I'm just back from a rack installer who fits deep pallet lanes. They need a two-way pallet shuttle: a battery cart that runs on a lane's rails under the stored pallets, lifts one, carries it along and sets it down. A forklift moves the cart between lanes. We'd sell it from our catalogue to installers and dealers, about 300 a year. Each comes with a short floor-standing test lane for M12 anchors, where it can move a pallet by the pallet's own length.

- Load: 1,500 kg on 1000 x 1200 mm or 40 x 48 inch pallets, long side along the lane.
- Their rails: 836 mm between guide walls, 690 mm between the running faces' inner edges, pallet ledges 150 mm above the running faces, 70 mm free below them. The rail maker can make small changes for us.
- At least 20 mm of air under stored pallets. Lift at least 15 mm clear of the ledges, within 3 s.
- Lanes up to 40 m: 1.5 m/s empty, 0.75 m/s loaded. It stops by itself at lane ends and stored pallets.
- At most 1,450 mm long and 330 kg, for their entry bays and trucks.
- An 8-hour shift at 20 pallets an hour, 20 m each way. One person swaps the battery without tools; it weighs under 20 kg.
- Dry warehouse, 5 to 40 °C. Splinters and dust fall from the pallets.
- Lanes are closed to people. An emergency stop button must be in reach at each end, loaded or not. The site's recovery cart must be able to pull out a dead one, pallet and all.
- Build cost under 9,000 euros, test lane included.

Our shop machines, cuts, forms, welds and assembles. Castings, forgings, mouldings, extrusions, gears, heat treatment, coatings and circuit boards come from regular suppliers.

**Design reasoning**

**Fitting under a 150 mm ledge**

Height decides the layout. From the running face up I stack a 100 mm wheel, a 10 mm gap, a 5 mm deck and 10 mm of ribbed rubber. That makes 125 mm and leaves 25 mm of air. A 125 mm wheel in the same stack would touch the pallets. A 45 mm stroke uses 25 mm to reach the pallet and lifts it 20 mm clear.

The wheels, lift cranks and deck guides go along the sides, under two channel-shaped deck beams. Motors, battery and electronics hang between the rails, 58 mm below the running face including the rubber bands for the forks. Four horizontal guide rollers measure 832 mm across, so they have 2 mm of play a side.

I allow 285 kg for the cart. With the load that is 1,785 kg, or 446 kg on each of four bought Vulkollan wheels rated for 600.

**Lifting by half a turn**

Deck and payload weigh about 1,541 kg, or 15.1 kN. Four screw jacks would do it, but each needs its own gear and all must be kept in step. Hydraulics add a pump, and oil near goods. I choose two cross shafts with a crank at each end. With a 22.5 mm throw, half a turn gives the stroke, and the cranks stand at dead centre at both ends of it.

The worst torque is near mid-stroke, as the pallet is taken up: 15.1 kN x 22.5 mm = 340 N m. A 2.4 N m servo motor through a 100:1 planetary gearbox and a 2:1 duplex chain gives 2.4 x 200 x 0.8 = 384 N m. At 3000 rpm the shafts turn at 15 rpm, so a lift takes 2 s. The drive limits the shaft torque to 410 N m. The gearbox then gives 205 N m of its 220, and the chain pulls its shaft with 205 / 0.0346 = 5.9 kN, against 6 kN for its bearings. That margin is thin and rests on the guessed 0.8: the limit must be set from measured torque. The motor's 4 N m brake holds a part-raised load, which needs 340 / 200 = 1.7 N m.

A 12B chain times the second shaft. It carries half the torque, 170 / 0.0549 = 3.1 kN, and breaks at 29. It only moves to and fro, so a turnbuckle in each strand sets tension and timing. Each crank's needle roller carries 3.8 kN, against a static rating of 15, under a hardened track on the deck. Pins in bronze bushes take the side forces.

The rubber strips lie 41 mm outboard of where the rollers bear on the tracks, so the load twists each beam with 7.36 kN x 41 mm = 302 N m. Two 10 mm ties join the beams. Each tie's 40 mm deep crossbar sees 151 N m, or 57 MPa. I estimate about 140 MPa where the ties are welded to the beams. At 160 lifts a shift that needs a fatigue sum, thicker ties if it fails, and a test.

**Driving one axle**

Rolling takes 1,785 x 9.81 x 0.015 = 263 N, and accelerating at 0.3 m/s² raises that to about 800 N. Driving all four wheels would double the drive for nothing: the rear axle alone carries 8.8 kN, so it needs a grip of only 0.09. The same servo motor with a 10:1 gearbox and a 1:1 chain gives 442 N rated and 994 N peak, and 1.57 m/s at 3000 rpm.

Each front wheel sits on a stub in two bearings. The wheel stands 45 mm outboard of the outer one, which carries 8 kN of its rated 64. At the 25 mm step the stub sees 4.38 kN x 33 mm, or 94 MPa nominal. That reverses each turn, at a step drawn sharp here and on the axle: it needs a radius, and a fatigue sum with the notch.

**Plates that need no boring after welding**

At 300 a year and 9,000 euros, a cast frame would need patterns and a large machining set-up. I weld the chassis from 10 mm S355 plates, laser-cut with tabs and slots that locate them. The outer wheel bearings and all lift-shaft bearings are spherical roller bearings, which align themselves, and each front wheel's two bearings share one housing, so the turned housings can sit in laser-cut seats. The windows in the plates, and 2 mm skins, hold the mass down.

The deck beams are 5 mm S355, bent on the brake. Cranks are milled from 42CrMo4, shafts turned and ground from it, and tracks cut, milled and hardened. Panels, covers and brackets are laser-cut sheet. Wheels, chains, sprockets, gearmotors, sensors and switchgear are bought.

The test lane uses 5 mm bent rails on welded brackets and tube sleepers with holes for M12 anchors. An 8 mm flange across each rail end is the end stop.

**Battery, cables and dirt**

A pallet costs up to 7.6 kJ (20 m loaded at 263 N, 20 m empty at 42 N, two starts and a lift), or 3.5 Wh from the battery at 60 % efficiency. 160 pallets take about 565 Wh, and the 60 W control supply about 530 at full output and 90 % efficiency. Fifteen 30 Ah lithium iron phosphate cells hold 1,440 Wh. Lead-acid cells of that energy would weigh about 40 kg, twice the limit. The pack drops through a hatch onto a floating plug, so nobody handles a connector.

The top has no vents, because of the falling dirt. The servo drives and the braking resistor are screwed to steel and lose their heat there. Power, motor and signal cables run near the floor through separate grommets in the cross members. No cable goes to the moving deck.

Holes in the rails' lips tell the cart to slow down at 1,150 mm, creep at 200 and stop at 30 before the lane's end. Lasers measure the gap to a stored pallet.

**Building and servicing it**

The end faces go onto the welded chassis first. Each lift shaft is built up on the bench with its bearings and cranks, and lowered into open slots in the walls. Gearmotors, axle, wheels and deck follow, then the chains. The floor pan comes up from below with its electrics on it, held by 14 screws. Battery and covers come last. Covered windows in the sides give access to the cranks.

**Against the customer's list**

- 1,500 kg: met by calculation for an even load on true rails, with the ties' welds still to be checked for fatigue and tested. If a twisted lane leaves the weight on two wheels, each carries about 890 kg, over its rating. To be tested. The rails need a twist limit, worked out from the chassis's stiffness, that keeps each wheel under 600 kg; whether their rails can be laid that true is to be checked.
- Pallets: they overlap the flat of the ledges by 50 mm a side or more. How each bottom deck bears on the strips, 311 to 377 mm from the centre, and how far its boards bend, is to be worked out and tested.
- Rail fit: met, 832 mm in 836, and 58 mm of the 70 below. Their rail maker must still agree to the marks' holes.
- Air and lift: met for flat pallets, 25 mm for 20 and 20 for 15; sag under load has to be measured. Lift time: met by calculation, 2 s of the 3, plus short ramps.
- Speeds: met by calculation, but the wheels are rated at 4 km/h and reach 5.4 empty, with 71 kg each: their maker must approve that, or others go in, and it is to be tested. So is stopping. Empty from 1.5 m/s in 0.75 m needs a grip of about 0.28 on the one braked axle, which a dusty rail may not give. If not, the front wheels must brake too.
- Length: met, 1,290 mm of 1,450. Mass: about 285 kg of 330, to be weighed.
- Shift: about 1,095 of 1,440 Wh with new cells, to be tested; what aged ones give at 5 °C has to be worked out. Pace: met, 44 s of runs and strokes in 180, plus ramps. Battery: about 15 kg, to be weighed; the swap needs only the hatch key.
- Heat at 40 °C under closed covers, and dust through the seams and the sensors' slots: to be tested, the heat after a sum from the cart's average draw of 137 W.
- Emergency stop: met at each end, loaded or not, by a button sunk in the face. In a well in the top, the pallet would cover it. The contact edges and the key switches also stop the cart, through the same safety relay.
- Recovery: met on force, to be tested in a lane, but missed on access. An M10 towing eye, kept with the recovery cart, takes 2.3 kN, and the pull is 0.26 kN, or about 1.1 with the brake on. Someone must first unscrew a plate and fit the eye, in a locked-out lane. As lanes are closed to people, each end needs a fixed hitch that the recovery cart catches by itself, with contacts for the 24 V that frees the brake; their fit to that cart has to be worked out. A fully raised load stays up until a forklift takes it at the entry.
- Test lane: met, 1,300 mm of travel, or 1,240 between the stop marks, for a 1,219 mm pallet.
- Cost: not costed; all parts and labour must be priced against the 9,000 euros before release. One motor type for both axes, one lift drive for four cranks, and laser-cut plates without boring after welding serve it.

Two more weak spots: the contact edges can't stop the cart within their own travel, so a safety-rated sensor must slow it first, and the end stops aren't yet shown to hold a bump at creep speed, let alone a loaded run at full speed. The test lane stands in the open, so it needs a fence with a gate that stops the cart. How the gate's switch reaches the cart's safety relay has to be worked out, as the Wi-Fi radio can't be trusted with a stop. End stops and buffers must be sized for 0.5 x 1,785 x 0.75² = 502 J, which may cost some lane length: longer buffers belong on the end stops, as on the cart they would stand out past the contact edges. The test lane must grow by what they take, as it has only 21 mm to spare.

**No one in the lane, nothing off its end**

The model below doesn't yet have the hitches, the safety-rated sensors, the radii on the stubs and axle, the fence, the stronger end stops or the longer test lane, and no shuttle may be sold until it does. The twist limit is missing too, and no shuttle may be sold without it, as the test lane can also twist on an uneven floor.

design.py (build123d, millimetres) builds the pieces and their assembly, and ends with product, the parts list, where each made piece names the folder of its shop programs. Its other words: bodies: what moves as one, the first standing still; joins: how the copies of a body hold; joints: a tree, each at 0 in the pose drawn; lifts_off: kept on by its weight, or free to be pulled out; stops: copies that meet at the end of a range; loops: pins that close a linkage; couples: gears, screws, belts and cables; order: each copy with the way it comes from, and how far; show: about six seconds of the product at work; along: threaded on before the wire is fixed; carries: the load of its use; yearly: how many are made in a year; spec: the ratings, loads, sizes and flows of such a product; drives: what moves each axis; tools: tool points with their payload; unit: two parts of one bought reducer or screw; harnesses: wires and cables with their ends, holds and runs, cut to length. Part 1 of 5:

FILE: design.py
"""Two-way pallet shuttle for 1,500 kg, standing at the entry of a short length of its lane.

x runs across the lane, y along it, z up. Heights are measured from the underside of the belly pan.
"""
import math
from collections import namedtuple

from build123d import *


# ---------------------------------------------------------------- axes
BELLY = 125  # belly pan above the floor, as in a bottom lane
RUN_Z = 55  # running surface of the rails
WHEEL_D, WHEEL_W, WHEEL_TRACK = 100, 50, 760
AXLE_Y = 510  # half the wheelbase
AXLE_Z = RUN_Z + WHEEL_D / 2
SHAFT_Z = 85  # lift shafts and both gearmotors
STROKE = 45
THROW = STROKE / 2
TRAVEL = 1300  # one pallet place of a lane that may be 40 m long
LEAD_IN = 0.5  # chamfer on seats, spigots and shaft ends
CLEAR = {3: 3.4, 4: 4.5, 5: 5.5, 6: 6.6, 8: 9, 10: 11}  # ISO 273 medium

# ---------------------------------------------------------------- roller chains to ISO 606
Chain = namedtuple("Chain", "pitch roller inner over pin height tooth rows teeth links turnbuckles", defaults=[()])
TIMING_CHAIN = Chain(19.05, 12.07, 11.68, 15.62, 5.72, 16.13, 11.1, (0,), (18, 18), 94, (21, 67))  # 12B-1: pulls 3.1 kN, breaks at 29
LIFT_CHAIN = Chain(12.7, 8.51, 7.75, 11.3, 4.45, 11.81, 7, (-6.96, 6.96), (34, 17), 44)  # 08B-2: pulls 4.9 kN, breaks at 31
TRAVEL_CHAIN = Chain(12.7, 8.51, 7.75, 11.3, 4.45, 11.81, 7.2, (0,), (21, 21), 62)  # 08B-1: pulls 1 kN, breaks at 18; runs 4 clear of the rear lift shaft's key
# The timing chain only moves 9 pitches to and fro, so a turnbuckle in each strand sets its tension and the cranks' timing.
TURNBUCKLE = 7  # pitches; its forks take inner links, so the lengths between are odd: 39 and 41
TIMING_X, LIFT_CHAIN_X, TRAVEL_CHAIN_X = 207.1, 158, 155


def pitch_radii(chain):
    return [chain.pitch / 2 / math.sin(math.pi / n) for n in chain.teeth]


def centres(chain):
    """The distance between the sprockets at which the chain closes."""
    (r1, r2), (n1, n2), slope = pitch_radii(chain), chain.teeth, 0
    for _ in range(30):
        span = (chain.links - (n1 + n2) / 2 - (n1 - n2) * slope / math.pi) * chain.pitch / 2 / math.cos(slope)
        slope = math.asin((r1 - r2) / span)
    return span


SHAFT_Y = centres(TIMING_CHAIN) / 2
LIFT_MOTOR_Y = centres(LIFT_CHAIN) - SHAFT_Y
TRAVEL_SLOPE = math.degrees(math.asin((AXLE_Z - SHAFT_Z) / centres(TRAVEL_CHAIN)))
TRAVEL_MOTOR_Y = AXLE_Y - centres(TRAVEL_CHAIN) * math.cos(math.radians(TRAVEL_SLOPE))

Hub = namedtuple("Hub", "bore d length side")  # side: toward +x or -x
TIMING_HUB, LIFT_HUB, LIFT_PINION_HUB = Hub(40, 70, 30, -1), Hub(40, 70, 35, 1), Hub(25, 52, 35, -1)
AXLE_HUB, TRAVEL_PINION_HUB = Hub(35, 58, 28, 1), Hub(20, 50, 28, -1)
SET_SCREW_IN = 6  # from the end of a hub
KEYS = {19: (6, 6, 3.5), 20: (6, 6, 3.5), 25: (8, 7, 4), 35: (10, 8, 5), 40: (12, 8, 5)}  # DIN 6885: width, height, depth in the shaft
KEY_PLAY = 0.3  # over the key

# ---------------------------------------------------------------- chassis
PLATE, PAN_T, SKIN = 10, 5, 2
SIDE_X, SIDE_TOP = 320, 160  # inner face and top of the side plates
END_Y = 613  # inner face of the end walls
FACE_Y = END_Y + PLATE
CROSS_Y, WALL_X, MOTOR_WALL_X, WALL_TOP = 170, 240, 130, 170
WING_X, WING_Z, END_TOP = 407, 67, 168  # the end walls reach out over the rails
PAN_W = 672
TAB_PLAY = 0.6  # for the plate's thickness and the cut
END_TAB, CROSS_TAB, TONGUE_TAB = (78, 112), (50, 90), (72, 100)  # heights of the locating tabs
SIDE_NOTCH = (597, 116)  # clears the caps of the deck
TIE_NOTCH = (148, 127)  # and its ties
TONGUE = (66, 106)  # the motor wall passes between the sensors and the end board
WALL_MOUNT, LEAD_HOLE = (566, 92), 10
NOTCH_Y, NOTCH_Z = 535, 62  # cable way behind each end wall
CROSS_STEP = 115  # the cross members stay under the deck's skirts
CHAIN_WINDOW = (36, 138)
MOTOR_WINDOW, MOTOR_Y = (108, 94), 250
SHAFT_PASS, AXLE_PASS = 46, 44  # the lift shafts are lowered into open slots
SEAT_PLAY = 0.3  # of a housing in its laser-cut seat; its flange is clamped
SERVICE_WINDOW, SERVICE_COVER, SERVICE_PITCH = (124, 72), (156, 104), (140, 88)
PAN_SCREWS_Y = range(-585, 586, 195)
PAN_TAP = 12
BAND_X, BAND_W, BAND_L, BAND_T = 223, 150, 1220, 3  # rubber bands where the forks bear
SIGNAL_LANE, MOTOR_LANE, POWER_LANE, LANE_Z, GROMMET_D = -215, -172, -78, 30, 30
GUSSET_X, GUSSET_Y, GUSSET_Z = 406, 568, 86
COVER_TAB = (24, 40, 5)

# ---------------------------------------------------------------- wheels
Bearing = namedtuple("Bearing", "bore d width")
MAIN_BEARING = Bearing(30, 62, 25)  # BS2-2206-2RS spherical roller: aligns itself in the weldment; carries 8 kN, rated 64, at rest 60
TAIL_BEARING = Bearing(30, 62, 16)  # 6206-2RS, behind it on each idler: carries 3.6 kN, rated 20, at rest 11
AXLE_D, JOURNAL_D, COLLAR_D = 35, 25, 37  # a collar touches an inner ring only
RING_SEAT_D = MAIN_BEARING.bore + 0.012  # m5 for the turning inner rings; the standing outer rings slide in H7
SPIGOT_PLAY, HUB_PLAY, BUSH_GRIP = 0.04, 0.02, 0.05  # bushes s7 in H7
DRAW = 0.5  # a seat ends so far short of what is clamped on it
Groove = namedtuple("Groove", "d width ring")
SHAFT_GROOVE, BORE_GROOVE = Groove(37.5, 1.85, 1.75), Groove(65, 2.15, 2)  # DIN 471 40 x 1.75 and DIN 472 62 x 2
SHIM = (50, 61.8, 1.5)  # DIN 988: two hold the outer ring on the chains' side, and the other one floats by as much each way
CORE_D, NOSE_L, HUB_L, RECESS_D, CROWN = 84, 7.5, 46, 44, 0.3
NOSE_X = (WHEEL_TRACK - WHEEL_W) / 2 - NOSE_L
SHOULDER_X, TAIL_X, STUB_HEAD = NOSE_X - MAIN_BEARING.width, 272, 4
SLEEVE_L = SHOULDER_X - TAIL_X - TAIL_BEARING.width
WHEEL_SEAT_L, WHEEL_KEY_L, END_TAP = HUB_L - 1, 32, 22
WHEEL_WASHER = (10.5, 35, 5)  # spans the hub's bore under the end bolt's full preload
HOUSING_D, HOUSING_BORE, HOUSING_LIP, HOUSING_MOUTH = 76, 54, 3, 7  # the mouth holds the circlip
CARTRIDGE_PCD = 92
Housing = namedtuple("Housing", "first last play flange flange_d")  # the ends of its bearings and of its flange, from the flange's seat
WHEEL_HOUSING = Housing(TAIL_X - SIDE_X - PLATE, NOSE_X - SIDE_X - PLATE, 0.1, (0, 8), 108)
AXLE_HOUSING = WHEEL_HOUSING._replace(first=SHOULDER_X - SIDE_X - PLATE, play=SHIM[2])
SHORT_KEY_L, LONG_KEY_L = 22, 63
AXLE_KEY_X = TRAVEL_CHAIN_X + 11
GUIDE_D, GUIDE_W, GUIDE_X, GUIDE_Y = 50, 20, 391, 584

# ---------------------------------------------------------------- lift
SHAFT_D, SHAFT_SHOULDER_X = 40, 224.5
LIFT_HOUSING = Housing(SHAFT_SHOULDER_X - WALL_X, SHAFT_SHOULDER_X + MAIN_BEARING.width - WALL_X, SHIM[2], (-10, 0), 128)
HOUSING_BOLTS = (100, 40)  # on both sides of the wall's slot, which the flange bridges
CRANK_X, CRANK_T, CRANK_HUB_R, CRANK_BOSS_R = 263, 28, 24, 17
CRANK_EAR_L, CRANK_EAR_H, CRANK_SCREW_AT, CRANK_SLIT, CRANK_BLEND = 38, 28, 30, 2, 11
CRANK_SEAT_L = CRANK_T - DRAW
SPACER_L, SPACER_PLAY = CRANK_X - SHAFT_SHOULDER_X - MAIN_BEARING.width, 0.2
SPROCKET_KEY_X = 180
ROLLER = Bearing(17, 40, 21)  # NATR17 needle yoke roller: carries 3.8 kN, 15 kN static rating
PIN_TAP = 14
TRACK_X, TRACK_T, TRACK_L, TRACK_TOP_L, TRACK_KNEE, TRACK_SCREWS, DECK_TAP = 294, 20, 128, 90, 100, (-30, 30), 18
TRACK_SPAN, TRACK_CORNER, TRACK_PLAY = 96, 11, 0.4  # between its legs, which the roller clears by 5.5 at mid-stroke
TRACK_JAW = SHAFT_Z - THROW + ROLLER.d / 2
TRACK_FOOT = TRACK_JAW - ROLLER.d - TRACK_PLAY
KEEPER_SCREWS, KEEPER_TAP = [s * (TRACK_L + TRACK_SPAN) / 4 for s in (-1, 1)], 14
TRACK_HOLES, TRACK_HOLE_D = [(-25, 118), (25, 118)], 6.6  # hold it on the mill
DECK_IN, DECK_OUT, DECK_TOP, DECK_T, DECK_SKIRT, DECK_L = 257, 413, 170, 5, 50, 1202
DECK_UNDER = DECK_TOP - DECK_T
AXLE_NOTCH = AXLE_D + 13  # in the inner skirts
TIE_Y, TIE_Z, TIE_LEG, TIE_HEAD = 155, (42, 82), 312, 30
GRIP_X, GRIP_W, GRIP_T, GRIP_RIBS, GRIP_GROOVE = 344, 66, 10, 6, (4, 2)  # nothing stands higher than the lowered strips
POST_X, POST_Y, POST_D, POST_L, POST_HEAD_D, POST_HEAD_T = 295, 235, 25, 100, 44, 12
POST_PLAY = 0.7  # a pin may lean 1.6 degrees in its bush
# The pilots of the two right pins place the deck, in a hole and a slot. The left pins have none, and take up the weldments' scatter.
POST_HOLE, POST_SLOT, PILOT_PLAY, PILOT_L = 14, 17, 0.2, 4
PIN_WASHER = (8.4, 23, 4)  # DIN 6340
BLOCK_W, BLOCK_L, BLOCK_H, BLOCK_SCREWS, BLOCK_TAP = 50, 76, 50, (56, 28), 14
BUSH_D, BUSH_L, BLOCK_BORE, PAD_D, PAD_T = 32, 25, 28, 46, 8
BLOCK_TOP = DECK_UNDER - POST_HEAD_T - PAD_T

# ---------------------------------------------------------------- gearmotors
Gearbox = namedtuple("Gearbox", "d length pilot pcd screw shaft shaft_l ratio")
LIFT_GEARBOX, TRAVEL_GEARBOX = Gearbox(115, 145, 80, 100, 10, 25, 55, 100), Gearbox(80, 94, 60, 70, 6, 20, 40, 10)
MOTOR_SQUARE, MOTOR_PILOT, MOTOR_PCD, MOTOR_SHAFT, MOTOR_SHAFT_L = 80, 70, 90, 19, 35  # 80 mm servo flange
MOTOR_L, BRAKE_L, ENCODER_L = 100, 36, 24
MOUNT_SIZE, MOUNT_BOLTS, MOUNT_SLIDE = (124, 156), (84, 128), 12  # the slots tension the chains
JACK_Y, JACK_PITCH, JACK_OUT, JACK_L, JACK_LUG = 324, 116, 8, 35, 18  # two jack screws set each mount, and bear the chain's pull
GEARBOX_X = MOTOR_WALL_X - PLATE

# ---------------------------------------------------------------- end face; the far end is the same
PANEL_W, PANEL_Z, PANEL_TOP, PANEL_FLANGE = 508, 67, 172, 25
CORNER_X, CORNER_TOP, CORNER_RETURN = 254.5, 175, 16
EDGE_L, EDGE_Z, EDGE_H, EDGE_OUT, EDGE_STUDS, EDGE_LEAD = 700, 107, 16, 20, (-305, -155, 155, 305), 120
STRIP_W, STRIP_H, STRIP_Z, STRIP_T, STRIP_R = 650, 54, 38, 3, 6
LAMPS, LAMP_HOLE, LAMP_ROOM = [(-218 + 36 * k, 148) for k in range(4)], 12.5, 22
DISPLAY_Z, BEZEL, DISPLAY, LENS, DISPLAY_ROOM = 147, (81, 36), (33, 16), (44, 28), (38, 23)
DIGITS, DIGITS_ROWS, DIGITS_LIFT = (20.2, 16, 7), 12.7, 7  # Kingbright DA04, on socket strips that bring it to 1 behind the lens
BEZEL_SCREWS = [(x, DISPLAY_Z) for x in (-30, 30)]
DISCS, DISC_D, DISC_T = [(154, 144), (207, 144)], 46, 0.5
SLIT, SLIT_Z, LASER_X = (24, 6), 82, 201
SLIT_ROOM, SLIT_ROOM_Z = (28, 18), 79
# The gap lasers look up and ahead, past the load: at a stored pallet's face from 0.2 to 0.45 m and from 0.7 to 1.5 m
LASER_TILTS, LASER, LASER_BACK, LASER_SCREWS = (30, 10), (24, 16, 30), 20, (26, 44)  # back from the slit, along the beam
LASER_BRACKET, LASER_FEET = (22, 54, 38), [(26, -16), (26, 16)]
TWIN, TWIN_X, TWIN_Z, TWIN_EARS, TWIN_EYES = (52, 18), 252, 30, 72, 26
BARREL_X, BARREL_HOLE, KEY_X, KEY_HOLE = 187, 18.5, 132, 16.5
NAMEPLATE, NAMEPLATE_Z, NAMEPLATE_SCREWS = (150, 28, 1), 39, (142, 20)
# The nameplate covers the rescue port. An eye bolt DIN 580 M10, good for 2.3 kN, tows the cart: 0.3 kN loaded, 1.1 kN if still braked.
# A socket M12 A-coded to IEC 61076-2-101 takes the 24 V that open either brake
TOW_AT, TOW_THREAD, RESCUE_AT, RESCUE_RIM, RESCUE_L = (0, NAMEPLATE_Z), 10, (-45, NAMEPLATE_Z), 20, 18
PANEL_STUDS = [(-226, 105), (-60, 80), (60, 80), (226, 105)]
CORNER_STUDS = [(285, 82), (275, 110)]
STRIP_STUDS = [(-302, 53), (-100, STRIP_Z), (100, STRIP_Z), (302, 53)]
STUD_HOLE = 7  # clears the flange of a weld stud
BUFFER_X, BUFFER_Z, BUFFER_D, BUFFER_L = 385, 82, 30, 15  # strikes the rail's flange close to both its welds
RAIL_SENSOR = (545, 26)
PALLET_SENSOR_Y, PALLET_SENSOR_SCREWS = 562, (142, 162)
END_BOARD, END_BOARD_AT, END_BOARD_GAP = (280, 44), (-92, 141), 5
END_BOARD_SCREWS = [(x, z) for x in (-200, -79, 42) for z in (125, 157)]
STOP_X, STOP_Z, STOP_ROOM, BUTTON_HOLE = 89, 139, (70, 44), 22.3  # the stop button at each end, clear of the load; IEC 60947-5-1 hole
# It is sunk in a cup: its head stands 5 out of the panel for a palm, 10 behind the buffers and 15 behind the contact edge
CUP, CUP_R, CUP_SCREWS = (80, 52, 18), 6, (66, 38)
AERIAL_X, WELL_Y, WELL_D, WELL_WALL = 185, 554, 72, 3  # the aerial stands in a closed well
SHELF_Z, SHELF_W, SHELF_L, SHELF_DROP = 146, 80, 100, 33
SHELF_SCREWS, SHELF_SCREW_Z = CUP_SCREWS[0], STOP_Z - CUP_SCREWS[1] / 2  # level with the cup's lower holes

# ---------------------------------------------------------------- top
MIDDLE_Y, SEAM = CROSS_Y + PLATE + 3, 1
COVER_W, COVER_END = 506, FACE_Y + SKIN - PANEL_FLANGE - SEAM
COVER_SCREWS_Y, MIDDLE_SCREWS_X = (215, 430, 585), (-235, -155, -85, 85, 155, 235)
COVER_TAP = 10
HATCH_W, HATCH_FRONT, HINGE_Y, HINGE_X, HINGE_Z, HINGE_SCREWS = 396, -150, 154, 120, 176, (30, 22)
LOCK_Y, LOCK_HOLE, LOCK_FLATS = -124, 19.5, 16.5
CLINCH_HOLE, TONGUE_PLAY = 5.4, 0.5  # self-clinching nut M4
LEDGE, HINGE_BAR, HINGE_BAR_Y = (420, 24), (490, 14, 5), 162.5

# ---------------------------------------------------------------- electrics
BOSS_H, TRAY_T, PCB_T = 5, 4, 1.6
TRAY_Z = PAN_T + BOSS_H + TRAY_T
CONTROLLER, CONTROLLER_AT, CONTROLLER_PITCH, CONTROLLER_GAP = (160, 110), (-135, -462), (148, 98), 10
SIGNAL_SOCKET, SOCKET_PEG, SOCKET_PEG_D = (-45, 43.5), (14.36, 3.66), 3  # Micro-Fit 43045-2400
DIN_AT, DIN_L, DIN_SCREWS, DIN_H, DIN_UNIT = (41, -462), 152, 138, 7.5, (90, 80)
CONVERTER_X, RELAY_X, RADIO_X = 0, 45, 86
RELAY_W, RELAY_WAYS, RELAY_PITCH, RELAY_TIERS = 45, 8, 5, ((45, 30), (33, 50))  # two tiers of terminals each side: reach from the rail, height
ROW_Y, STUD_H, LINK_PITCH, LINK_W, LINK_T = -112, 45, 40, 14, 2  # the row of switchgear, joined by copper links
SWITCH_STUDS, FUSE_STUDS, CONTACTOR_STUDS, GEAR_FEET = 56, 50, 24, 56
SWITCH_X = -125
FUSE_X = SWITCH_X + (SWITCH_STUDS + FUSE_STUDS) / 2 + LINK_PITCH
CONTACTOR_X = [FUSE_X + (FUSE_STUDS + CONTACTOR_STUDS) / 2 + LINK_PITCH + k * (CONTACTOR_STUDS + LINK_PITCH) for k in (0, 1)]
PRECHARGE_X, RING_T = sum(CONTACTOR_X) / 2, 1
PRECHARGE_RELAY, PRECHARGE_RELAY_X = (18, 42, 28), CONTACTOR_X[1] + 32
SHIELD_X, SHIELD_W, SHIELD_H, SHIELD_SKIRT, KNOB_D = (-203, 145), 52, 60, 22, 38  # the cover over all live studs
SHIELD_SCREWS = [(-193, ROW_Y - 14), (13, ROW_Y + 14)]
MINUS_POST, MINUS_FEET = (-243, -75), 36
DRIVES_AT, DRIVE, DRIVE_FEET = [(-130, 470), (35, 470)], (140, 80, 32), (120, 92)
RESISTOR_Y, RESISTOR_Z, RESISTOR_FEET = 470, 148, 104
PROXIMITY_X, PROXIMITY_Y, PROXIMITY_Z, PROXIMITY_FOOT = -243, 138, (52, 117), 50
PROXIMITY_SCREWS = [(PROXIMITY_X, PROXIMITY_Y - d) for d in (20, 40)]
GUARD_X, GUARD_L, GUARD_TOP, GUARD_FOOT = 190, 280, 168, 26
GUARD_SCREWS = [(GUARD_X - 17, y) for y in (-120, 0, 120)]
INTERLOCK, INTERLOCK_AT, INTERLOCK_SCREWS = (40, 26, 12), (-95, 155), 28  # 2 under the hatch, senses to 8
INTERLOCK_OFF = 25  # from the chain guard: no fixed steel lies within three times its range of its face
PACK, PACK_AT, PACK_GAP, PACK_FEET = (358, 190, 107), (-10, 41), 16, (260, 110)
CRADLE_PLAY, CRADLE_H, CRADLE_FLARE = 1, 28, (12, 18)  # the flare leads the pack in, and the walls hold it before it meets the dock
PACK_Z = TRAY_Z + PACK_GAP + SKIN
PACK_PAD_T = 4
CELL, CELLS, CELL_Y, POLE_PITCH, POLE_H, POLE_TAP = (21, 140, 100), 15, -53, 50, 3, 7
CELL_PAD, CELL_PAD_R, CELL_GAP = (138, 98, 1.5), 3, 1  # foam, squeezed by a third: it parts the cans, and takes up their scatter and 0.4 of swelling
CELL_PITCH = CELL[0] + CELL_GAP
STACK_L = CELLS * CELL_PITCH + CELL_GAP  # between the end plates
CELL_BED = (344, 18, 2)  # two rubber strips keep cans and straps off the floor
CELL_Z = SKIN + CELL_BED[2] + CELL[2] / 2
POLE_Z = (CELL_Z - POLE_PITCH / 2, CELL_Z + POLE_PITCH / 2)
STACK_PLATE_T, STACK_PLATE_R, STACK_SCREWS, STACK_TAP, STACK_SLOT = 8, 3, 40, 10, 6.5
STRAP_W, STRAP_T, STRAP_PITCH = 16, 1, 80  # with its sleeve
BUS_BAR, BAR_SLOT, BOW_H, BOW_TOP, BOW_ANGLE = (36, 18, 1), 6, 4, 4.5, 60  # the bow gives as the cells breathe
LID_PLAY, LID_SKIRT, LID_SCREWS, LID_SCREW_Z = 0.3, 22, (-120, 0, 120), 95
HANDLE_PITCH, HANDLE_Y = 120, 10  # over the centre of mass
# The pack plugs itself in as it is lowered, here and on the charger: a socket in its floor meets a dock that floats 1.5 each way.
# Turned round, it stands on the dock's guide pins, and the hatch won't shut.
SOCKET, SOCKET_AT, SOCKET_SCREWS, SOCKET_POLES, SOCKET_WINDOW = (48, 18, 30), (-118, -77), 60, 20, (48, 16)
DOCK_AT = (PACK_AT[0] + SOCKET_AT[0], PACK_AT[1] + SOCKET_AT[1])
DOCK_H, DOCK_NOSE, DOCK_PINS, DOCK_PIN_D, DOCK_PIN_H = 14, (26, 10, 36), 37, 5, 40
MANAGER, MANAGER_AT = (110, 60, 14), (15, 46)
PACK_FUSE, PACK_FUSE_AT, PACK_FUSE_SCREWS = (56, 16, 16), (50, 85), 44
TIE_MOUNTS, TIE_MOUNT_Y = (-115, 45, 148), 555


def grid(x_pitch, y_pitch, centre=(0, 0)):
    """The four corners of a bolt pattern."""
    return [(centre[0] + i * x_pitch / 2, centre[1] + j * y_pitch / 2) for i in (-1, 1) for j in (-1, 1)]


def bolt_circle(pcd, centre=(0, 0)):
    return grid(pcd / math.sqrt(2), pcd / math.sqrt(2), centre)


Tray = namedtuple("Tray", "x y bolts tapped bridges cross_bridges")  # tapped: holes by thread; bridges take the looms' cable ties
GEAR_SCREWS = [(x, ROW_Y + s * GEAR_FEET / 2) for x in (SWITCH_X, FUSE_X, *CONTACTOR_X, PRECHARGE_X, PRECHARGE_RELAY_X) for s in (-1, 1)]
GEAR_SCREWS += [(MINUS_POST[0], MINUS_POST[1] + s * MINUS_FEET / 2) for s in (-1, 1)]
GEAR_SCREWS += [(DOCK_AT[0] + s * SOCKET_SCREWS / 2, DOCK_AT[1]) for s in (-1, 1)]
RAIL_SCREWS = [(DIN_AT[0] + s * DIN_SCREWS / 2, DIN_AT[1]) for s in (-1, 1)]
DRIVE_SCREWS = [p for centre in DRIVES_AT for p in grid(*DRIVE_FEET, centre)]
CRADLE_SCREWS = grid(*PACK_FEET, PACK_AT)
SPINE_X, SPINE_Y = (5, 80), -68  # the power loom runs behind the switchgear
RESCUE_TIES = [(-40, -500), (-120, -394)]  # and the front rescue socket's leads round the controller
CONTROL_TRAY = Tray((-234, 118), (-532, -306), [(-224, -522), (106, -522), (-150, -330), (80, -330)],
                    {3: grid(*CONTROLLER_PITCH, CONTROLLER_AT), 4: RAIL_SCREWS}, [(SIGNAL_LANE, -318), (POWER_LANE, -318), RESCUE_TIES[0]], RESCUE_TIES[1:])
POWER_TRAY = Tray((-300, 194), (-148, 148), [(-288, -136), (-288, 136), (157, -136), (60, 136)],
                  {4: GEAR_SCREWS + PROXIMITY_SCREWS + GUARD_SCREWS + CRADLE_SCREWS + SHIELD_SCREWS},
                  [(x, y) for x in (SIGNAL_LANE, MOTOR_LANE, POWER_LANE) for y in (-110, 10, 110)], [(x, SPINE_Y) for x in SPINE_X])
DRIVE_TRAY = Tray((-234, 108), (300, 544), [(-140, 312), (90, 314), (-222, 530), (96, 400)], {4: DRIVE_SCREWS},
                  [(SIGNAL_LANE, 330), (SIGNAL_LANE, 470), (MOTOR_LANE, 330), (POWER_LANE, 360)], [(-50, 532)])
BRIDGE_SLOT, BRIDGE_W = (4, 8), 8

# ---------------------------------------------------------------- the lane
RAIL_T, RAIL_EDGE, RAIL_WALL, RAIL_FLARE, RAIL_OUT = 5, 345, 418, 440, 520
RAIL_LIP_Z, RAIL_KNEE_Z, PALLET_Z, RAIL_SKIRT_Z, RAIL_BOLT_Z = 8, 125, 205, 142, 157
LANE_START = -(FACE_Y + SKIN + BUFFER_L)
LANE_L = TRAVEL - 2 * LANE_START
LANE_Y = LANE_START + LANE_L / 2
SLEEPER, SLEEPER_WALL, SLEEPER_L, SLEEPER_PITCH = 40, 4, 1180, 930
ANCHOR_X, ANCHOR_HOLE = 560, 13  # for the site's M12 floor anchors, outside the rails
RACK_T, RACK_FLANGE, BRACKET_BOLT, FLANGE_T = 5, 50, 32, 8
LEDGE_SETBACK, RAMP_Z = 100, (172, 194)  # the pallet ledge ends short of the entry, and the flare runs on to it
# Holes in each rail's lip tell the leading rail sensor that the lane ends: slow down, creep, stop. Each is told by its length
LANE_MARKS, MARK_H = [(1150, 60), (200, 25), (30, 40)], 12  # travel that is left when the hole begins, and its length
ENTRY_X, ENTRY_Z, ENTRY_BOLTS, BOLT_EDGE = (357, 600), (-34, 160), [(434, 114), (434, -10), (386, -10)], 18
ENTRY_SEAM, ENTRY_CORNER = 453, 48


# ================================================================ features that many pieces share
LOW = (Align.CENTER, Align.CENTER, Align.MIN)
CUT = Mode.SUBTRACT


def patch(x0, x1, y0, y1, mode=Mode.ADD):
    with Locations(((x0 + x1) / 2, (y0 + y1) / 2)):
        Rectangle(abs(x1 - x0), abs(y1 - y0), mode=mode)


def pierce(points, d):
    with Locations(*points):
        Circle(d / 2, mode=CUT)


def window(points, size, radius):
    with Locations(*points):
        RectangleRounded(*size, radius, mode=CUT)


def oblong(points, size, rotation=0):
    with Locations(*points):
        SlotOverall(*size, rotation=rotation, mode=CUT)


def mortise(inner_faces, tab):
    """Slots for the tabs of plates that stand outward from these faces."""
    with Locations(*[(x + math.copysign(PLATE / 2, x), sum(tab) / 2) for x in inner_faces]):
        Rectangle(PLATE + TAB_PLAY, tab[1] - tab[0] + TAB_PLAY, mode=CUT)


def block(x0, x1, y0, y1, z0, z1, mode=Mode.ADD):
    with Locations(((x0 + x1) / 2, (y0 + y1) / 2, (z0 + z1) / 2)):
        Box(abs(x1 - x0), abs(y1 - y0), abs(z1 - z0), mode=mode)


def boss(d, z0, z1, points=((0, 0),), mode=Mode.ADD):
    with Locations(*[(x, y, (z0 + z1) / 2) for x, y in points]):
        Cylinder(d / 2, abs(z1 - z0), mode=mode)


def bore(d, z0, z1, points=((0, 0),)):
    boss(d, z0, z1, points, CUT)


def drill(points, along, d, depth, mode=CUT):
    with Locations(*[Plane(p, z_dir=along).location for p in points]):
        Cylinder(d / 2, depth, align=LOW, mode=mode)


PITCH = {3: 0.5, 4: 0.7, 5: 0.8, 6: 1, 8: 1.25, 10: 1.5}  # ISO 261 coarse
TAP_DRILL = {3: 2.5, 4: 3.3, 5: 4.2, 6: 5, 8: 6.8, 10: 8.5}


def tap(points, along, d, depth):
    """Blind tapped holes, drilled three pitches past the thread."""
    drill(points, along, d, depth)
    drill(points, along, TAP_DRILL[d], depth + 3 * PITCH[d])


def rims(part, *circles):
    """The circular edges of these (diameter, height)."""
    return [e for e in part.edges().filter_by(GeomType.CIRCLE) for d, z in circles
            if abs(e.radius - d / 2) < 1e-3 and abs(e.arc_center.Z - z) < 1e-3]


def folded(line, t, r):
    """The section of a bent sheet: the metal lies left of the line, and r is the inside radius."""
    near = [Vector(p) for p in line]
    ways = [(b - a).normalized() for a, b in zip(near, near[1:])]
    lefts = [Vector(-w.Y, w.X) for w in ways]
    mitres = [lefts[0], *[(a + b) / (1 + a.dot(b)) for a, b in zip(lefts, lefts[1:])], lefts[-1]]
    far = [p + m * t for p, m in zip(near, mitres)]
    with BuildSketch(mode=Mode.PRIVATE) as section:
        Polygon(*near, *far[::-1], align=None)
        for k in range(1, len(near) - 1):
            inside, outside = (far[k], near[k]) if ways[k - 1].cross(ways[k]).Z > 0 else (near[k], far[k])
            fillet(section.vertices().sort_by_distance(inside)[0], r)
            fillet(section.vertices().sort_by_distance(outside)[0], r + t)
    return section.sketch


def folded_pan(length, width, height):
    """A floor with four walls and relieved corners."""
    for plane, across, along in ((Plane.XZ, length, width), (Plane.YZ, width, length)):
        section = folded([(-across / 2, height), (-across / 2, 0), (across / 2, 0), (across / 2, height)], SKIN, SKIN)
        extrude(plane * section, along / 2 - 2 * SKIN, both=True)


def key_top(d):
    return d / 2 + KEYS[d][1] - KEYS[d][2]


def keyseat(d, z, length):
    """A closed seat on the +y side of a shaft that lies along z."""
    with BuildSketch(Plane((0, d / 2 - KEYS[d][2], z), (0, 0, 1), (0, 1, 0)), mode=Mode.PRIVATE) as seat:
        SlotOverall(length, KEYS[d][0])
    extrude(seat.sketch, d, mode=CUT)


def keyway(d, z0, z1):
    block(-KEYS[d][0] / 2, KEYS[d][0] / 2, 0, key_top(d) + KEY_PLAY, z0, z1, CUT)


def both_sides(*points):
    return [(s * x, y) for s in (-1, 1) for x, y in points]


# ================================================================ chassis: plates lie flat, with the cart's height along y
WHEEL_SEATS = both_sides((AXLE_Y, AXLE_Z))
CARTRIDGE_SCREWS = [p for seat in WHEEL_SEATS for p in bolt_circle(CARTRIDGE_PCD, seat)]
SERVICE_SCREWS = both_sides(*grid(*SERVICE_PITCH, (SHAFT_Y, SHAFT_Z)))
BLOCK_BOLTS = both_sides(*grid(*BLOCK_SCREWS, (POST_Y, BLOCK_TOP - BLOCK_H / 2)))


def make_side_plate():
    with BuildPart() as plate:
        with BuildSketch():
            patch(-END_Y, END_Y, PAN_T, SIDE_TOP)
            patch(-FACE_Y, FACE_Y, *END_TAB)
            window(both_sides((END_Y, SIDE_TOP)), (2 * (END_Y - SIDE_NOTCH[0]), 2 * (SIDE_TOP - SIDE_NOTCH[1])), 3)
            window(both_sides(((TIE_NOTCH[0] + CROSS_Y) / 2, SIDE_TOP)), (CROSS_Y - TIE_NOTCH[0], 2 * (SIDE_TOP - TIE_NOTCH[1])), 8)
            mortise((-CROSS_Y, CROSS_Y), CROSS_TAB)
            window(both_sides((SHAFT_Y, SHAFT_Z)), SERVICE_WINDOW, 12)
            pierce(WHEEL_SEATS, HOUSING_D + SEAT_PLAY)
            pierce(CARTRIDGE_SCREWS, 8)
            pierce(SERVICE_SCREWS, 5)
            pierce(BLOCK_BOLTS, CLEAR[8])
            pierce([RAIL_SENSOR], BARREL_HOLE)
        extrude(amount=PLATE)
        tap([(y, PAN_T, PLATE / 2) for y in PAN_SCREWS_Y], (0, 1, 0), 5, PAN_TAP)
    return plate.part


def make_cross_member():
    with BuildPart() as plate:
        with BuildSketch():
            patch(-SIDE_X, SIDE_X, PAN_T, CROSS_STEP)
            patch(-WALL_X - PLATE, WALL_X + PLATE, PAN_T, WALL_TOP)
            patch(-SIDE_X - PLATE, SIDE_X + PLATE, *CROSS_TAB)
            mortise((-WALL_X, MOTOR_WALL_X, WALL_X), CROSS_TAB)
            window([(TIMING_X, SHAFT_Z)], CHAIN_WINDOW, 6)
            pierce([(x, LANE_Z) for x in (SIGNAL_LANE, MOTOR_LANE, POWER_LANE)], GROMMET_D)
        extrude(amount=PLATE)
        tap([(x, WALL_TOP, PLATE / 2) for x in MIDDLE_SCREWS_X], (0, -1, 0), 5, COVER_TAP)
    return plate.part


HOUSING_SCREWS = grid(*HOUSING_BOLTS, (SHAFT_Y, SHAFT_Z))
PALLET_SENSOR_HOLES = [(PALLET_SENSOR_Y, z) for z in PALLET_SENSOR_SCREWS]


def shaft_slot(width):
    oblong([(SHAFT_Y, WALL_TOP)], (2 * (WALL_TOP - SHAFT_Z) + width, width), 90)


def make_bearing_wall():
    with BuildPart() as plate:
        with BuildSketch():
            patch(CROSS_Y + PLATE, END_Y, PAN_T, WALL_TOP)
            patch(CROSS_Y, NOTCH_Y, *CROSS_TAB)
            patch(NOTCH_Y, FACE_Y, *END_TAB)
            window([(END_Y, 0)], (2 * (END_Y - NOTCH_Y), 2 * NOTCH_Z), 10)
            shaft_slot(HOUSING_D + SEAT_PLAY)
            pierce([(AXLE_Y, AXLE_Z)], AXLE_PASS)
            pierce(HOUSING_SCREWS, CLEAR[8])
            pierce(PALLET_SENSOR_HOLES, 3)
        extrude(amount=PLATE)
        tap([(y, WALL_TOP, PLATE / 2) for y in COVER_SCREWS_Y], (0, -1, 0), 5, COVER_TAP)
    return plate.part


MOUNT_HOLES = grid(*MOUNT_BOLTS, (MOTOR_Y, SHAFT_Z))
RESISTOR_HOLES = [(RESISTOR_Y + s * RESISTOR_FEET / 2, RESISTOR_Z) for s in (-1, 1)]


def make_motor_wall():
    """Carries a gearmotor, and shuts the chains off from the electrics."""
    with BuildPart() as plate:
        with BuildSketch():
            patch(CROSS_Y + PLATE, NOTCH_Y, PAN_T, WALL_TOP)
            patch(CROSS_Y, NOTCH_Y, *CROSS_TAB)
            patch(NOTCH_Y, END_Y, *TONGUE)
            patch(NOTCH_Y, FACE_Y, *TONGUE_TAB)
            with Locations((AXLE_Y, AXLE_Z)):
                Circle(AXLE_PASS / 2 + PLATE + 1)
            window([(MOTOR_Y, SHAFT_Z)], MOTOR_WINDOW, 10)
            shaft_slot(SHAFT_PASS)
            pierce([(AXLE_Y, AXLE_Z)], AXLE_PASS)
            pierce(MOUNT_HOLES, 8)
            pierce(RESISTOR_HOLES, 4)
        extrude(amount=PLATE)
    return plate.part


BRACKET_SCREWS = both_sides(*[(LASER_X - x, SLIT_Z + z) for x, z in LASER_FEET])
TWIN_SCREWS = both_sides(*[(TWIN_X + s * TWIN_EARS / 2, TWIN_Z) for s in (-1, 1)])
SHELF_HOLES = [(AERIAL_X + s * SHELF_SCREWS / 2, SHELF_SCREW_Z) for s in (-1, 1)]
CUP_HOLES = grid(*CUP_SCREWS, (STOP_X, STOP_Z))
NAMEPLATE_HOLES = grid(*NAMEPLATE_SCREWS, (0, NAMEPLATE_Z))
EDGE_HOLES = [(x, EDGE_Z) for x in EDGE_STUDS]
STUD_HOLES = PANEL_STUDS + both_sides(*CORNER_STUDS) + STRIP_STUDS
END_WALL_TAPPED = {3: BEZEL_SCREWS + END_BOARD_SCREWS + NAMEPLATE_HOLES, 4: BRACKET_SCREWS + TWIN_SCREWS, 5: SHELF_HOLES + CUP_HOLES,
                   8: both_sides((BUFFER_X, BUFFER_Z)), TOW_THREAD: [TOW_AT]}
END_WALL_PLAIN = STUD_HOLES + EDGE_HOLES
SLITS = [(x, SLIT_Z) for x in (-LASER_X, 0, LASER_X)]


def make_end_wall():
    with BuildPart() as plate:
        with BuildSketch():
            patch(-SIDE_X - PLATE, SIDE_X + PLATE, PAN_T, END_TOP)
            patch(-WING_X, WING_X, WING_Z, END_TOP)
            mortise((-SIDE_X, -WALL_X, WALL_X, SIDE_X), END_TAB)
            mortise((-MOTOR_WALL_X, MOTOR_WALL_X), TONGUE_TAB)
            window([(0, DISPLAY_Z)], DISPLAY_ROOM, 2)
            window([(x, SLIT_ROOM_Z) for x, _ in SLITS], SLIT_ROOM, 5)
            oblong(both_sides((TWIN_X, TWIN_Z)), TWIN)
            pierce(LAMPS, LAMP_ROOM)
            oblong([(STOP_X, STOP_Z)], STOP_ROOM)
            pierce(both_sides((BARREL_X, STRIP_Z)), BARREL_HOLE)
            pierce([(KEY_X, STRIP_Z), RESCUE_AT], KEY_HOLE)
            pierce([(EDGE_LEAD, EDGE_Z)], LEAD_HOLE)
            pierce(END_WALL_PLAIN, STUD_HOLE)
            for d, points in END_WALL_TAPPED.items():
                pierce(points, d)
        extrude(amount=PLATE)
    return plate.part


def make_gusset():
    """Stiffens a wing of the end wall and carries a guide roller."""
    with BuildPart() as plate:
        with BuildSketch() as outline:
            patch(SIDE_X + PLATE - GUIDE_X, GUSSET_X - GUIDE_X, GUSSET_Y - GUIDE_Y, END_Y - GUIDE_Y)
            fillet(outline.vertices().group_by(Axis.X)[-1].sort_by(Axis.Y)[0], 15)
            pierce([(0, 0)], CLEAR[10])
        extrude(amount=PLATE)
    return plate.part


COVER_TAB_HOLE = (0, END_Y - COVER_SCREWS_Y[-1])


def make_cover_tab():
    width, length, thick = COVER_TAB
    with BuildPart() as tab:
        with BuildSketch() as outline:
            patch(-width / 2, width / 2, 0, length)
            fillet(outline.vertices().group_by(Axis.Y)[-1], 6)
            pierce([COVER_TAB_HOLE], 5)
        extrude(amount=thick)
    return tab.part


PAN_HOLES = both_sides(*[(SIDE_X + PLATE / 2, y) for y in PAN_SCREWS_Y])
PAN_SINK = 11.2  # ISO 10642 M5


def make_belly_pan():
    with BuildPart() as pan:
        with BuildSketch():
            RectangleRounded(PAN_W, 2 * FACE_Y, 6)
        extrude(amount=PAN_T)
        with Locations(*[Location((x, y, 0), (180, 0, 0)) for x, y in PAN_HOLES]):
            CounterSinkHole(CLEAR[5] / 2, PAN_SINK / 2, counter_sink_angle=90)
    return pan.part


def make_fork_band():
    with BuildPart() as band:
        with BuildSketch():
            RectangleRounded(BAND_W, BAND_L, 5)
        extrude(amount=BAND_T)
    return band.part


def make_service_cover():
    with BuildPart() as cover:
        with BuildSketch():
            RectangleRounded(*SERVICE_COVER, 8)
            pierce(grid(*SERVICE_PITCH), CLEAR[5])
        extrude(amount=SKIN)
    return cover.part


# ================================================================ wheels and axles: z points outward
def housing_body(housing, sizes):
    """A flanged sleeve, in which the outer rings lie between a lip and a circlip."""
    spigot, clip, lip = HOUSING_D - SPIGOT_PLAY, sizes.first - sizes.play, sizes.last + sizes.play
    mouth, back = clip - HOUSING_MOUTH, lip + HOUSING_LIP
    boss(spigot, mouth, back)
    boss(sizes.flange_d, *sizes.flange)
    bore(HOUSING_BORE, lip, back)
    bore(MAIN_BEARING.d, mouth, lip)
    bore(BORE_GROOVE.d, clip - BORE_GROOVE.width, clip)
    chamfer(rims(housing, (spigot, mouth), (spigot, back), (MAIN_BEARING.d, mouth)), LEAD_IN)


def make_wheel_housing():
    with BuildPart() as housing:
        housing_body(housing, WHEEL_HOUSING)
        bore(CLEAR[8], *WHEEL_HOUSING.flange, bolt_circle(CARTRIDGE_PCD))
    return housing.part


def make_axle_housing():
    with BuildPart() as housing:
        housing_body(housing, AXLE_HOUSING)
        bore(CLEAR[8], *AXLE_HOUSING.flange, bolt_circle(CARTRIDGE_PCD))
    return housing.part


def wheel_end(shaft, side, shoulder):
    """The seats of bearing and wheel, with the key and the thread of the bolt that clamps both."""
    step, tip = side * (NOSE_X - DRAW), side * (NOSE_X + WHEEL_SEAT_L)
    boss(RING_SEAT_D, side * shoulder, step)
    boss(JOURNAL_D, step, tip)
    chamfer(rims(shaft, (JOURNAL_D, tip), (RING_SEAT_D, step)), LEAD_IN)
    keyseat(JOURNAL_D, side * (NOSE_X + WHEEL_SEAT_L / 2), WHEEL_KEY_L)
    tap([(0, 0, tip)], (0, 0, -side), 10, END_TAP)


def make_drive_axle():
    with BuildPart() as axle:
        boss(AXLE_D - HUB_PLAY, -SHOULDER_X, SHOULDER_X)
        chamfer(axle.edges().filter_by(GeomType.CIRCLE), LEAD_IN)
        wheel_end(axle, 1, SHOULDER_X)
        wheel_end(axle, -1, SHOULDER_X)
        keyseat(AXLE_D, AXLE_KEY_X, SHORT_KEY_L)
    return axle.part


def make_idler_stub():
    """Measured, like the axle, from the middle of the cart."""
    with BuildPart() as stub:
        boss(COLLAR_D, TAIL_X - STUB_HEAD, TAIL_X)
        wheel_end(stub, 1, TAIL_X)
    return stub.part


# ================================================================ lift
def make_lift_housing():
    with BuildPart() as housing:
        housing_body(housing, LIFT_HOUSING)
        bore(8, *LIFT_HOUSING.flange, grid(*HOUSING_BOLTS))
    return housing.part


CIRCLIP_X = TIMING_X + TIMING_CHAIN.tooth / 2  # the sprockets are pushed up to it


def make_lift_shaft():
    step, tip = CRANK_X - DRAW, CRANK_X + CRANK_SEAT_L
    with BuildPart() as shaft:
        boss(SHAFT_D - HUB_PLAY, -SHAFT_SHOULDER_X, SHAFT_SHOULDER_X)
        chamfer(shaft.edges().filter_by(GeomType.CIRCLE), (SHAFT_D - COLLAR_D) / 2)
        bore(SHAFT_D, CIRCLIP_X, CIRCLIP_X + SHAFT_GROOVE.width)
        boss(SHAFT_GROOVE.d, CIRCLIP_X, CIRCLIP_X + SHAFT_GROOVE.width)
        boss(RING_SEAT_D, -step, step)
        boss(JOURNAL_D, -tip, tip)
        for side in (-1, 1):
            chamfer(rims(shaft, (JOURNAL_D, side * tip), (RING_SEAT_D, side * step)), LEAD_IN)
            keyseat(JOURNAL_D, side * (CRANK_X + CRANK_T / 2), SHORT_KEY_L)
        keyseat(SHAFT_D, SPROCKET_KEY_X, LONG_KEY_L)
    return shaft.part


def spacer(length):
    with BuildPart() as ring:
        boss(COLLAR_D, 0, length)
        bore(MAIN_BEARING.bore + SPACER_PLAY, 0, length)
    return ring.part


def make_crank_spacer():
    return spacer(SPACER_L)


def make_bearing_sleeve():
    """Between the inner rings of an idler's bearings, which the wheel's bolt clamps."""
    return spacer(SLEEVE_L)


CRANK_SPOT_D, CRANK_SPOT_Y = 14, 12  # seat of the clamp screw's head


def crank_outline():
    with BuildSketch(mode=Mode.PRIVATE) as outline:
        Circle(CRANK_HUB_R)
        with Locations((0, -THROW / 2)):
            SlotCenterToCenter(THROW, 2 * CRANK_BOSS_R, rotation=90)
        patch(0, CRANK_EAR_L, -CRANK_EAR_H / 2, CRANK_EAR_H / 2)
        patch(0, CRANK_EAR_L, -CRANK_HUB_R, 0)
        fillet(outline.vertices().group_by(Axis.X)[-1], 2)
        for corner in ((CRANK_HUB_R, CRANK_EAR_H / 2), (CRANK_BOSS_R, -CRANK_HUB_R), (-CRANK_BOSS_R, -CRANK_BOSS_R)):
            fillet(outline.vertices().sort_by_distance(corner)[0], CRANK_BLEND)
    return outline.sketch


def make_crank():
    """Keyed and clamped; the pin hangs at bottom dead centre."""
    with BuildPart() as crank:
        extrude(crank_outline(), CRANK_T)
        boss(ROLLER.bore, CRANK_T, CRANK_T + ROLLER.width - 0.5, [(0, -THROW)])
        bore(JOURNAL_D, 0, CRANK_T)
        chamfer(rims(crank, (JOURNAL_D, 0), (ROLLER.bore, CRANK_T + ROLLER.width - 0.5)), LEAD_IN)
        keyway(JOURNAL_D, 0, CRANK_T)
        block(0, CRANK_EAR_L, -CRANK_SLIT / 2, CRANK_SLIT / 2, 0, CRANK_T, CUT)
        drill([(CRANK_SCREW_AT, 0, CRANK_T / 2)], (0, 1, 0), CLEAR[8], CRANK_HUB_R)
        drill([(CRANK_SCREW_AT, CRANK_SPOT_Y, CRANK_T / 2)], (0, 1, 0), CRANK_SPOT_D, CRANK_HUB_R)
        drill([(CRANK_SCREW_AT, 0, CRANK_T / 2)], (0, -1, 0), 8, 2 * CRANK_HUB_R)
        tap([(0, -THROW, CRANK_T + ROLLER.width - 0.5)], (0, 0, -1), 8, PIN_TAP)
    return crank.part


def make_track():
    """Comes down astride the roller, which lifts it by its jaw."""
    with BuildPart() as track:
        with BuildSketch():
            side = [(TRACK_L / 2, TRACK_FOOT), (TRACK_L / 2, TRACK_KNEE), (TRACK_TOP_L / 2, DECK_UNDER)]
            Polygon(*side, *[(-y, z) for y, z in side[::-1]], align=None)
            window([(0, TRACK_FOOT)], (TRACK_SPAN, 2 * (TRACK_JAW - TRACK_FOOT)), TRACK_CORNER)
            pierce(TRACK_HOLES, TRACK_HOLE_D)
        extrude(amount=TRACK_T)
        tap([(y, DECK_UNDER, TRACK_T / 2) for y in TRACK_SCREWS], (0, -1, 0), 8, DECK_TAP)
        tap([(y, TRACK_FOOT, TRACK_T / 2) for y in KEEPER_SCREWS], (0, 1, 0), 6, KEEPER_TAP)
    return track.part


def make_track_keeper():
    """Closes the track under the roller, and keeps the deck captive."""
    with BuildPart() as keeper:
        with BuildSketch():
            RectangleRounded(TRACK_T, TRACK_L, 2)
            pierce([(0, y) for y in KEEPER_SCREWS], CLEAR[6])
        extrude(amount=PLATE)
    return keeper.part


DECK_MID = (DECK_IN + DECK_OUT) / 2
DECK_HOLES = [(TRACK_X + TRACK_T / 2, s * SHAFT_Y + y) for s in (-1, 1) for y in TRACK_SCREWS]

def make_deck_beam():
    half = DECK_OUT - DECK_MID
    with BuildPart() as beam:
        extrude(Plane.XZ * folded([(half, -DECK_SKIRT), (half, 0), (-half, 0), (-half, -DECK_SKIRT)], DECK_T, 1.5 * DECK_T), DECK_L / 2, both=True)
        bore(CLEAR[8], -DECK_T, 0, [(x - DECK_MID, y) for x, y in DECK_HOLES])
        bore(POST_HOLE, -DECK_T, 0, [(POST_X - DECK_MID, -POST_Y)])
        with BuildSketch():
            with Locations((POST_X - DECK_MID, POST_Y)):
                SlotOverall(POST_SLOT, POST_HOLE, rotation=90)
        extrude(amount=-DECK_T, mode=CUT)
        drill([(-half, s * AXLE_Y, AXLE_Z - DECK_TOP) for s in (-1, 1)], (1, 0, 0), AXLE_NOTCH, DECK_T)
    return beam.part


def make_deck_cap():
    """Keeps fingers out of the end of a raised beam."""
    with BuildPart() as cap:
        with BuildSketch() as outline:
            patch(DECK_IN - DECK_MID, DECK_OUT - DECK_MID, -DECK_SKIRT, 0)
            fillet(outline.vertices().group_by(Axis.Y)[-1], 2.5 * DECK_T)
        extrude(amount=DECK_T)
    return cap.part


def make_deck_tie():
    """Joins the two beams under the top cover, between the runs of the timing chain. Its heads fill the beams, and take their twist."""
    inner, outer, neck = DECK_IN + DECK_T + TAB_PLAY / 2, DECK_OUT - DECK_T - TAB_PLAY / 2, DECK_UNDER - TIE_HEAD
    with BuildPart() as tie:
        with BuildSketch() as outline:
            patch(-TIE_LEG, TIE_LEG, TIE_Z[0], neck)
            patch(-outer, outer, neck, DECK_UNDER)
            fillet(outline.vertices().group_by(Axis.Y)[1].sort_by(Axis.X)[1:3], 6)
            fillet(outline.vertices().group_by(Axis.Y)[0], 20)
            window([(0, DECK_UNDER)], (2 * inner, 2 * (DECK_UNDER - TIE_Z[1])), 12)
            fillet(outline.vertices().group_by(Axis.Y)[-1], 1.5 * DECK_T)
        extrude(amount=PLATE)
    return tie.part


def grip_section():
    (width, depth), points = GRIP_GROOVE, [(-GRIP_W / 2, GRIP_T), (-GRIP_W / 2, 0), (GRIP_W / 2, 0), (GRIP_W / 2, GRIP_T)]
    for k in range(1, GRIP_RIBS):
        x = GRIP_W / 2 - k * GRIP_W / GRIP_RIBS
        points += [(x + width / 2, GRIP_T), (x + width / 4, GRIP_T - depth), (x - width / 4, GRIP_T - depth), (x - width / 2, GRIP_T)]
    return points


def make_grip_strip():
    with BuildPart() as strip:
        with BuildSketch():
            Polygon(*grip_section(), align=None)
        extrude(amount=DECK_L / 2, both=True)
    return strip.part


def pin_body(pin):
    boss(POST_HEAD_D, 0, POST_HEAD_T)
    boss(POST_D - POST_PLAY, 0, POST_L)
    chamfer(rims(pin, (POST_D - POST_PLAY, POST_L)), 2 * LEAD_IN)


def make_guide_pin():
    with BuildPart() as pin:
        pin_body(pin)
        tap([(0, 0, 0)], (0, 0, 1), 8, DECK_TAP)
    return pin.part


def make_pilot_pin():
    with BuildPart() as pin:
        pin_body(pin)
        boss(POST_HOLE - PILOT_PLAY, -PILOT_L, 0)
        chamfer(rims(pin, (POST_HOLE - PILOT_PLAY, -PILOT_L)), 2 * LEAD_IN)
        tap([(0, 0, -PILOT_L)], (0, 0, 1), 8, DECK_TAP)
    return pin.part


def make_guide_block():
    with BuildPart() as guide:
        Box(BLOCK_W, BLOCK_L, BLOCK_H)
        bore(BLOCK_BORE, -BLOCK_H / 2, BLOCK_H / 2)
        bore(BUSH_D, BLOCK_H / 2 - BUSH_L, BLOCK_H / 2)
        chamfer(rims(guide, (BUSH_D, BLOCK_H / 2)), LEAD_IN)
        tap([(BLOCK_W / 2, y, z) for y, z in grid(*BLOCK_SCREWS)], (-1, 0, 0), 8, BLOCK_TAP)
    return guide.part


def make_rest_pad():
    """Takes blows on the lowered deck."""
    with BuildPart() as pad:
        boss(PAD_D, 0, PAD_T)
        bore(POST_D, 0, PAD_T)
    return pad.part


def motor_mount(gearbox):
    with BuildPart() as plate:
        with BuildSketch():
            RectangleRounded(*MOUNT_SIZE, 8)
            pierce([(0, 0)], gearbox.pilot)
            pierce(bolt_circle(gearbox.pcd), CLEAR[gearbox.screw])
            oblong(grid(*MOUNT_BOLTS), (MOUNT_SLIDE + CLEAR[8], CLEAR[8]))
        extrude(amount=PLATE)
    return plate.part


def make_lift_mount():
    return motor_mount(LIFT_GEARBOX)


def make_travel_mount():
    return motor_mount(TRAVEL_GEARBOX)


def make_chain_guard():
    with BuildPart() as guard:
        extrude(Plane.XZ * folded([(-GUARD_FOOT, 0), (0, 0), (0, GUARD_TOP - TRAY_Z)], TRAY_T, TRAY_T), GUARD_L / 2, both=True)
        bore(CLEAR[4], 0, TRAY_T, [(x - GUARD_X, y) for x, y in GUARD_SCREWS])
        drill([(0, INTERLOCK_AT[0] + s * INTERLOCK_SCREWS / 2, INTERLOCK_AT[1] - TRAY_Z) for s in (-1, 1)], (-1, 0, 0), 4, TRAY_T)
    return guard.part


def make_jack_lug():
    with BuildPart() as lug:
        with BuildSketch() as outline:
            patch(-JACK_LUG, 0, -JACK_LUG / 2, JACK_LUG / 2)
            fillet(outline.vertices().group_by(Axis.X)[0], 4)
            pierce([(-JACK_OUT, 0)], 8)
        extrude(amount=PLATE)
    return lug.part


# ================================================================ end face: z points out of the end wall, y is the cart's height
def make_end_panel():
    with BuildPart() as panel:
        extrude(Plane.YZ * folded([(PANEL_TOP, SKIN - PANEL_FLANGE), (PANEL_TOP, SKIN), (PANEL_Z, SKIN)], SKIN, SKIN), PANEL_W / 2, both=True)
        bore(LAMP_HOLE, 0, SKIN, LAMPS)
        bore(CLEAR[3], 0, SKIN, BEZEL_SCREWS)
        bore(CLEAR[5], 0, SKIN, EDGE_HOLES[1:3])
        bore(LEAD_HOLE, 0, SKIN, [(EDGE_LEAD, EDGE_Z)])
        with BuildSketch():
            with Locations(*SLITS):
                SlotOverall(*SLIT)
            with Locations((0, DISPLAY_Z)):
                RectangleRounded(LENS[0] + 0.8, LENS[1] + 0.8, 2)
            with Locations((STOP_X, STOP_Z)):
                SlotOverall(*STOP_ROOM)
        extrude(amount=SKIN, mode=CUT)
    return panel.part


def make_stop_cup():
    """The yellow ground of a stop button, behind the end wall. Finger and thumb reach in beside the head to twist it free."""
    with BuildPart() as cup:
        with BuildSketch():
            RectangleRounded(*CUP[:2], CUP_R)
            pierce(grid(*CUP_SCREWS), CLEAR[5])
            pierce([(0, 0)], BUTTON_HOLE)
        extrude(amount=CUP[2])
        with BuildSketch(Plane.XY.offset(TRAY_T)):
            SlotOverall(*STOP_ROOM)
        extrude(amount=CUP[2], mode=CUT)
    return cup.part
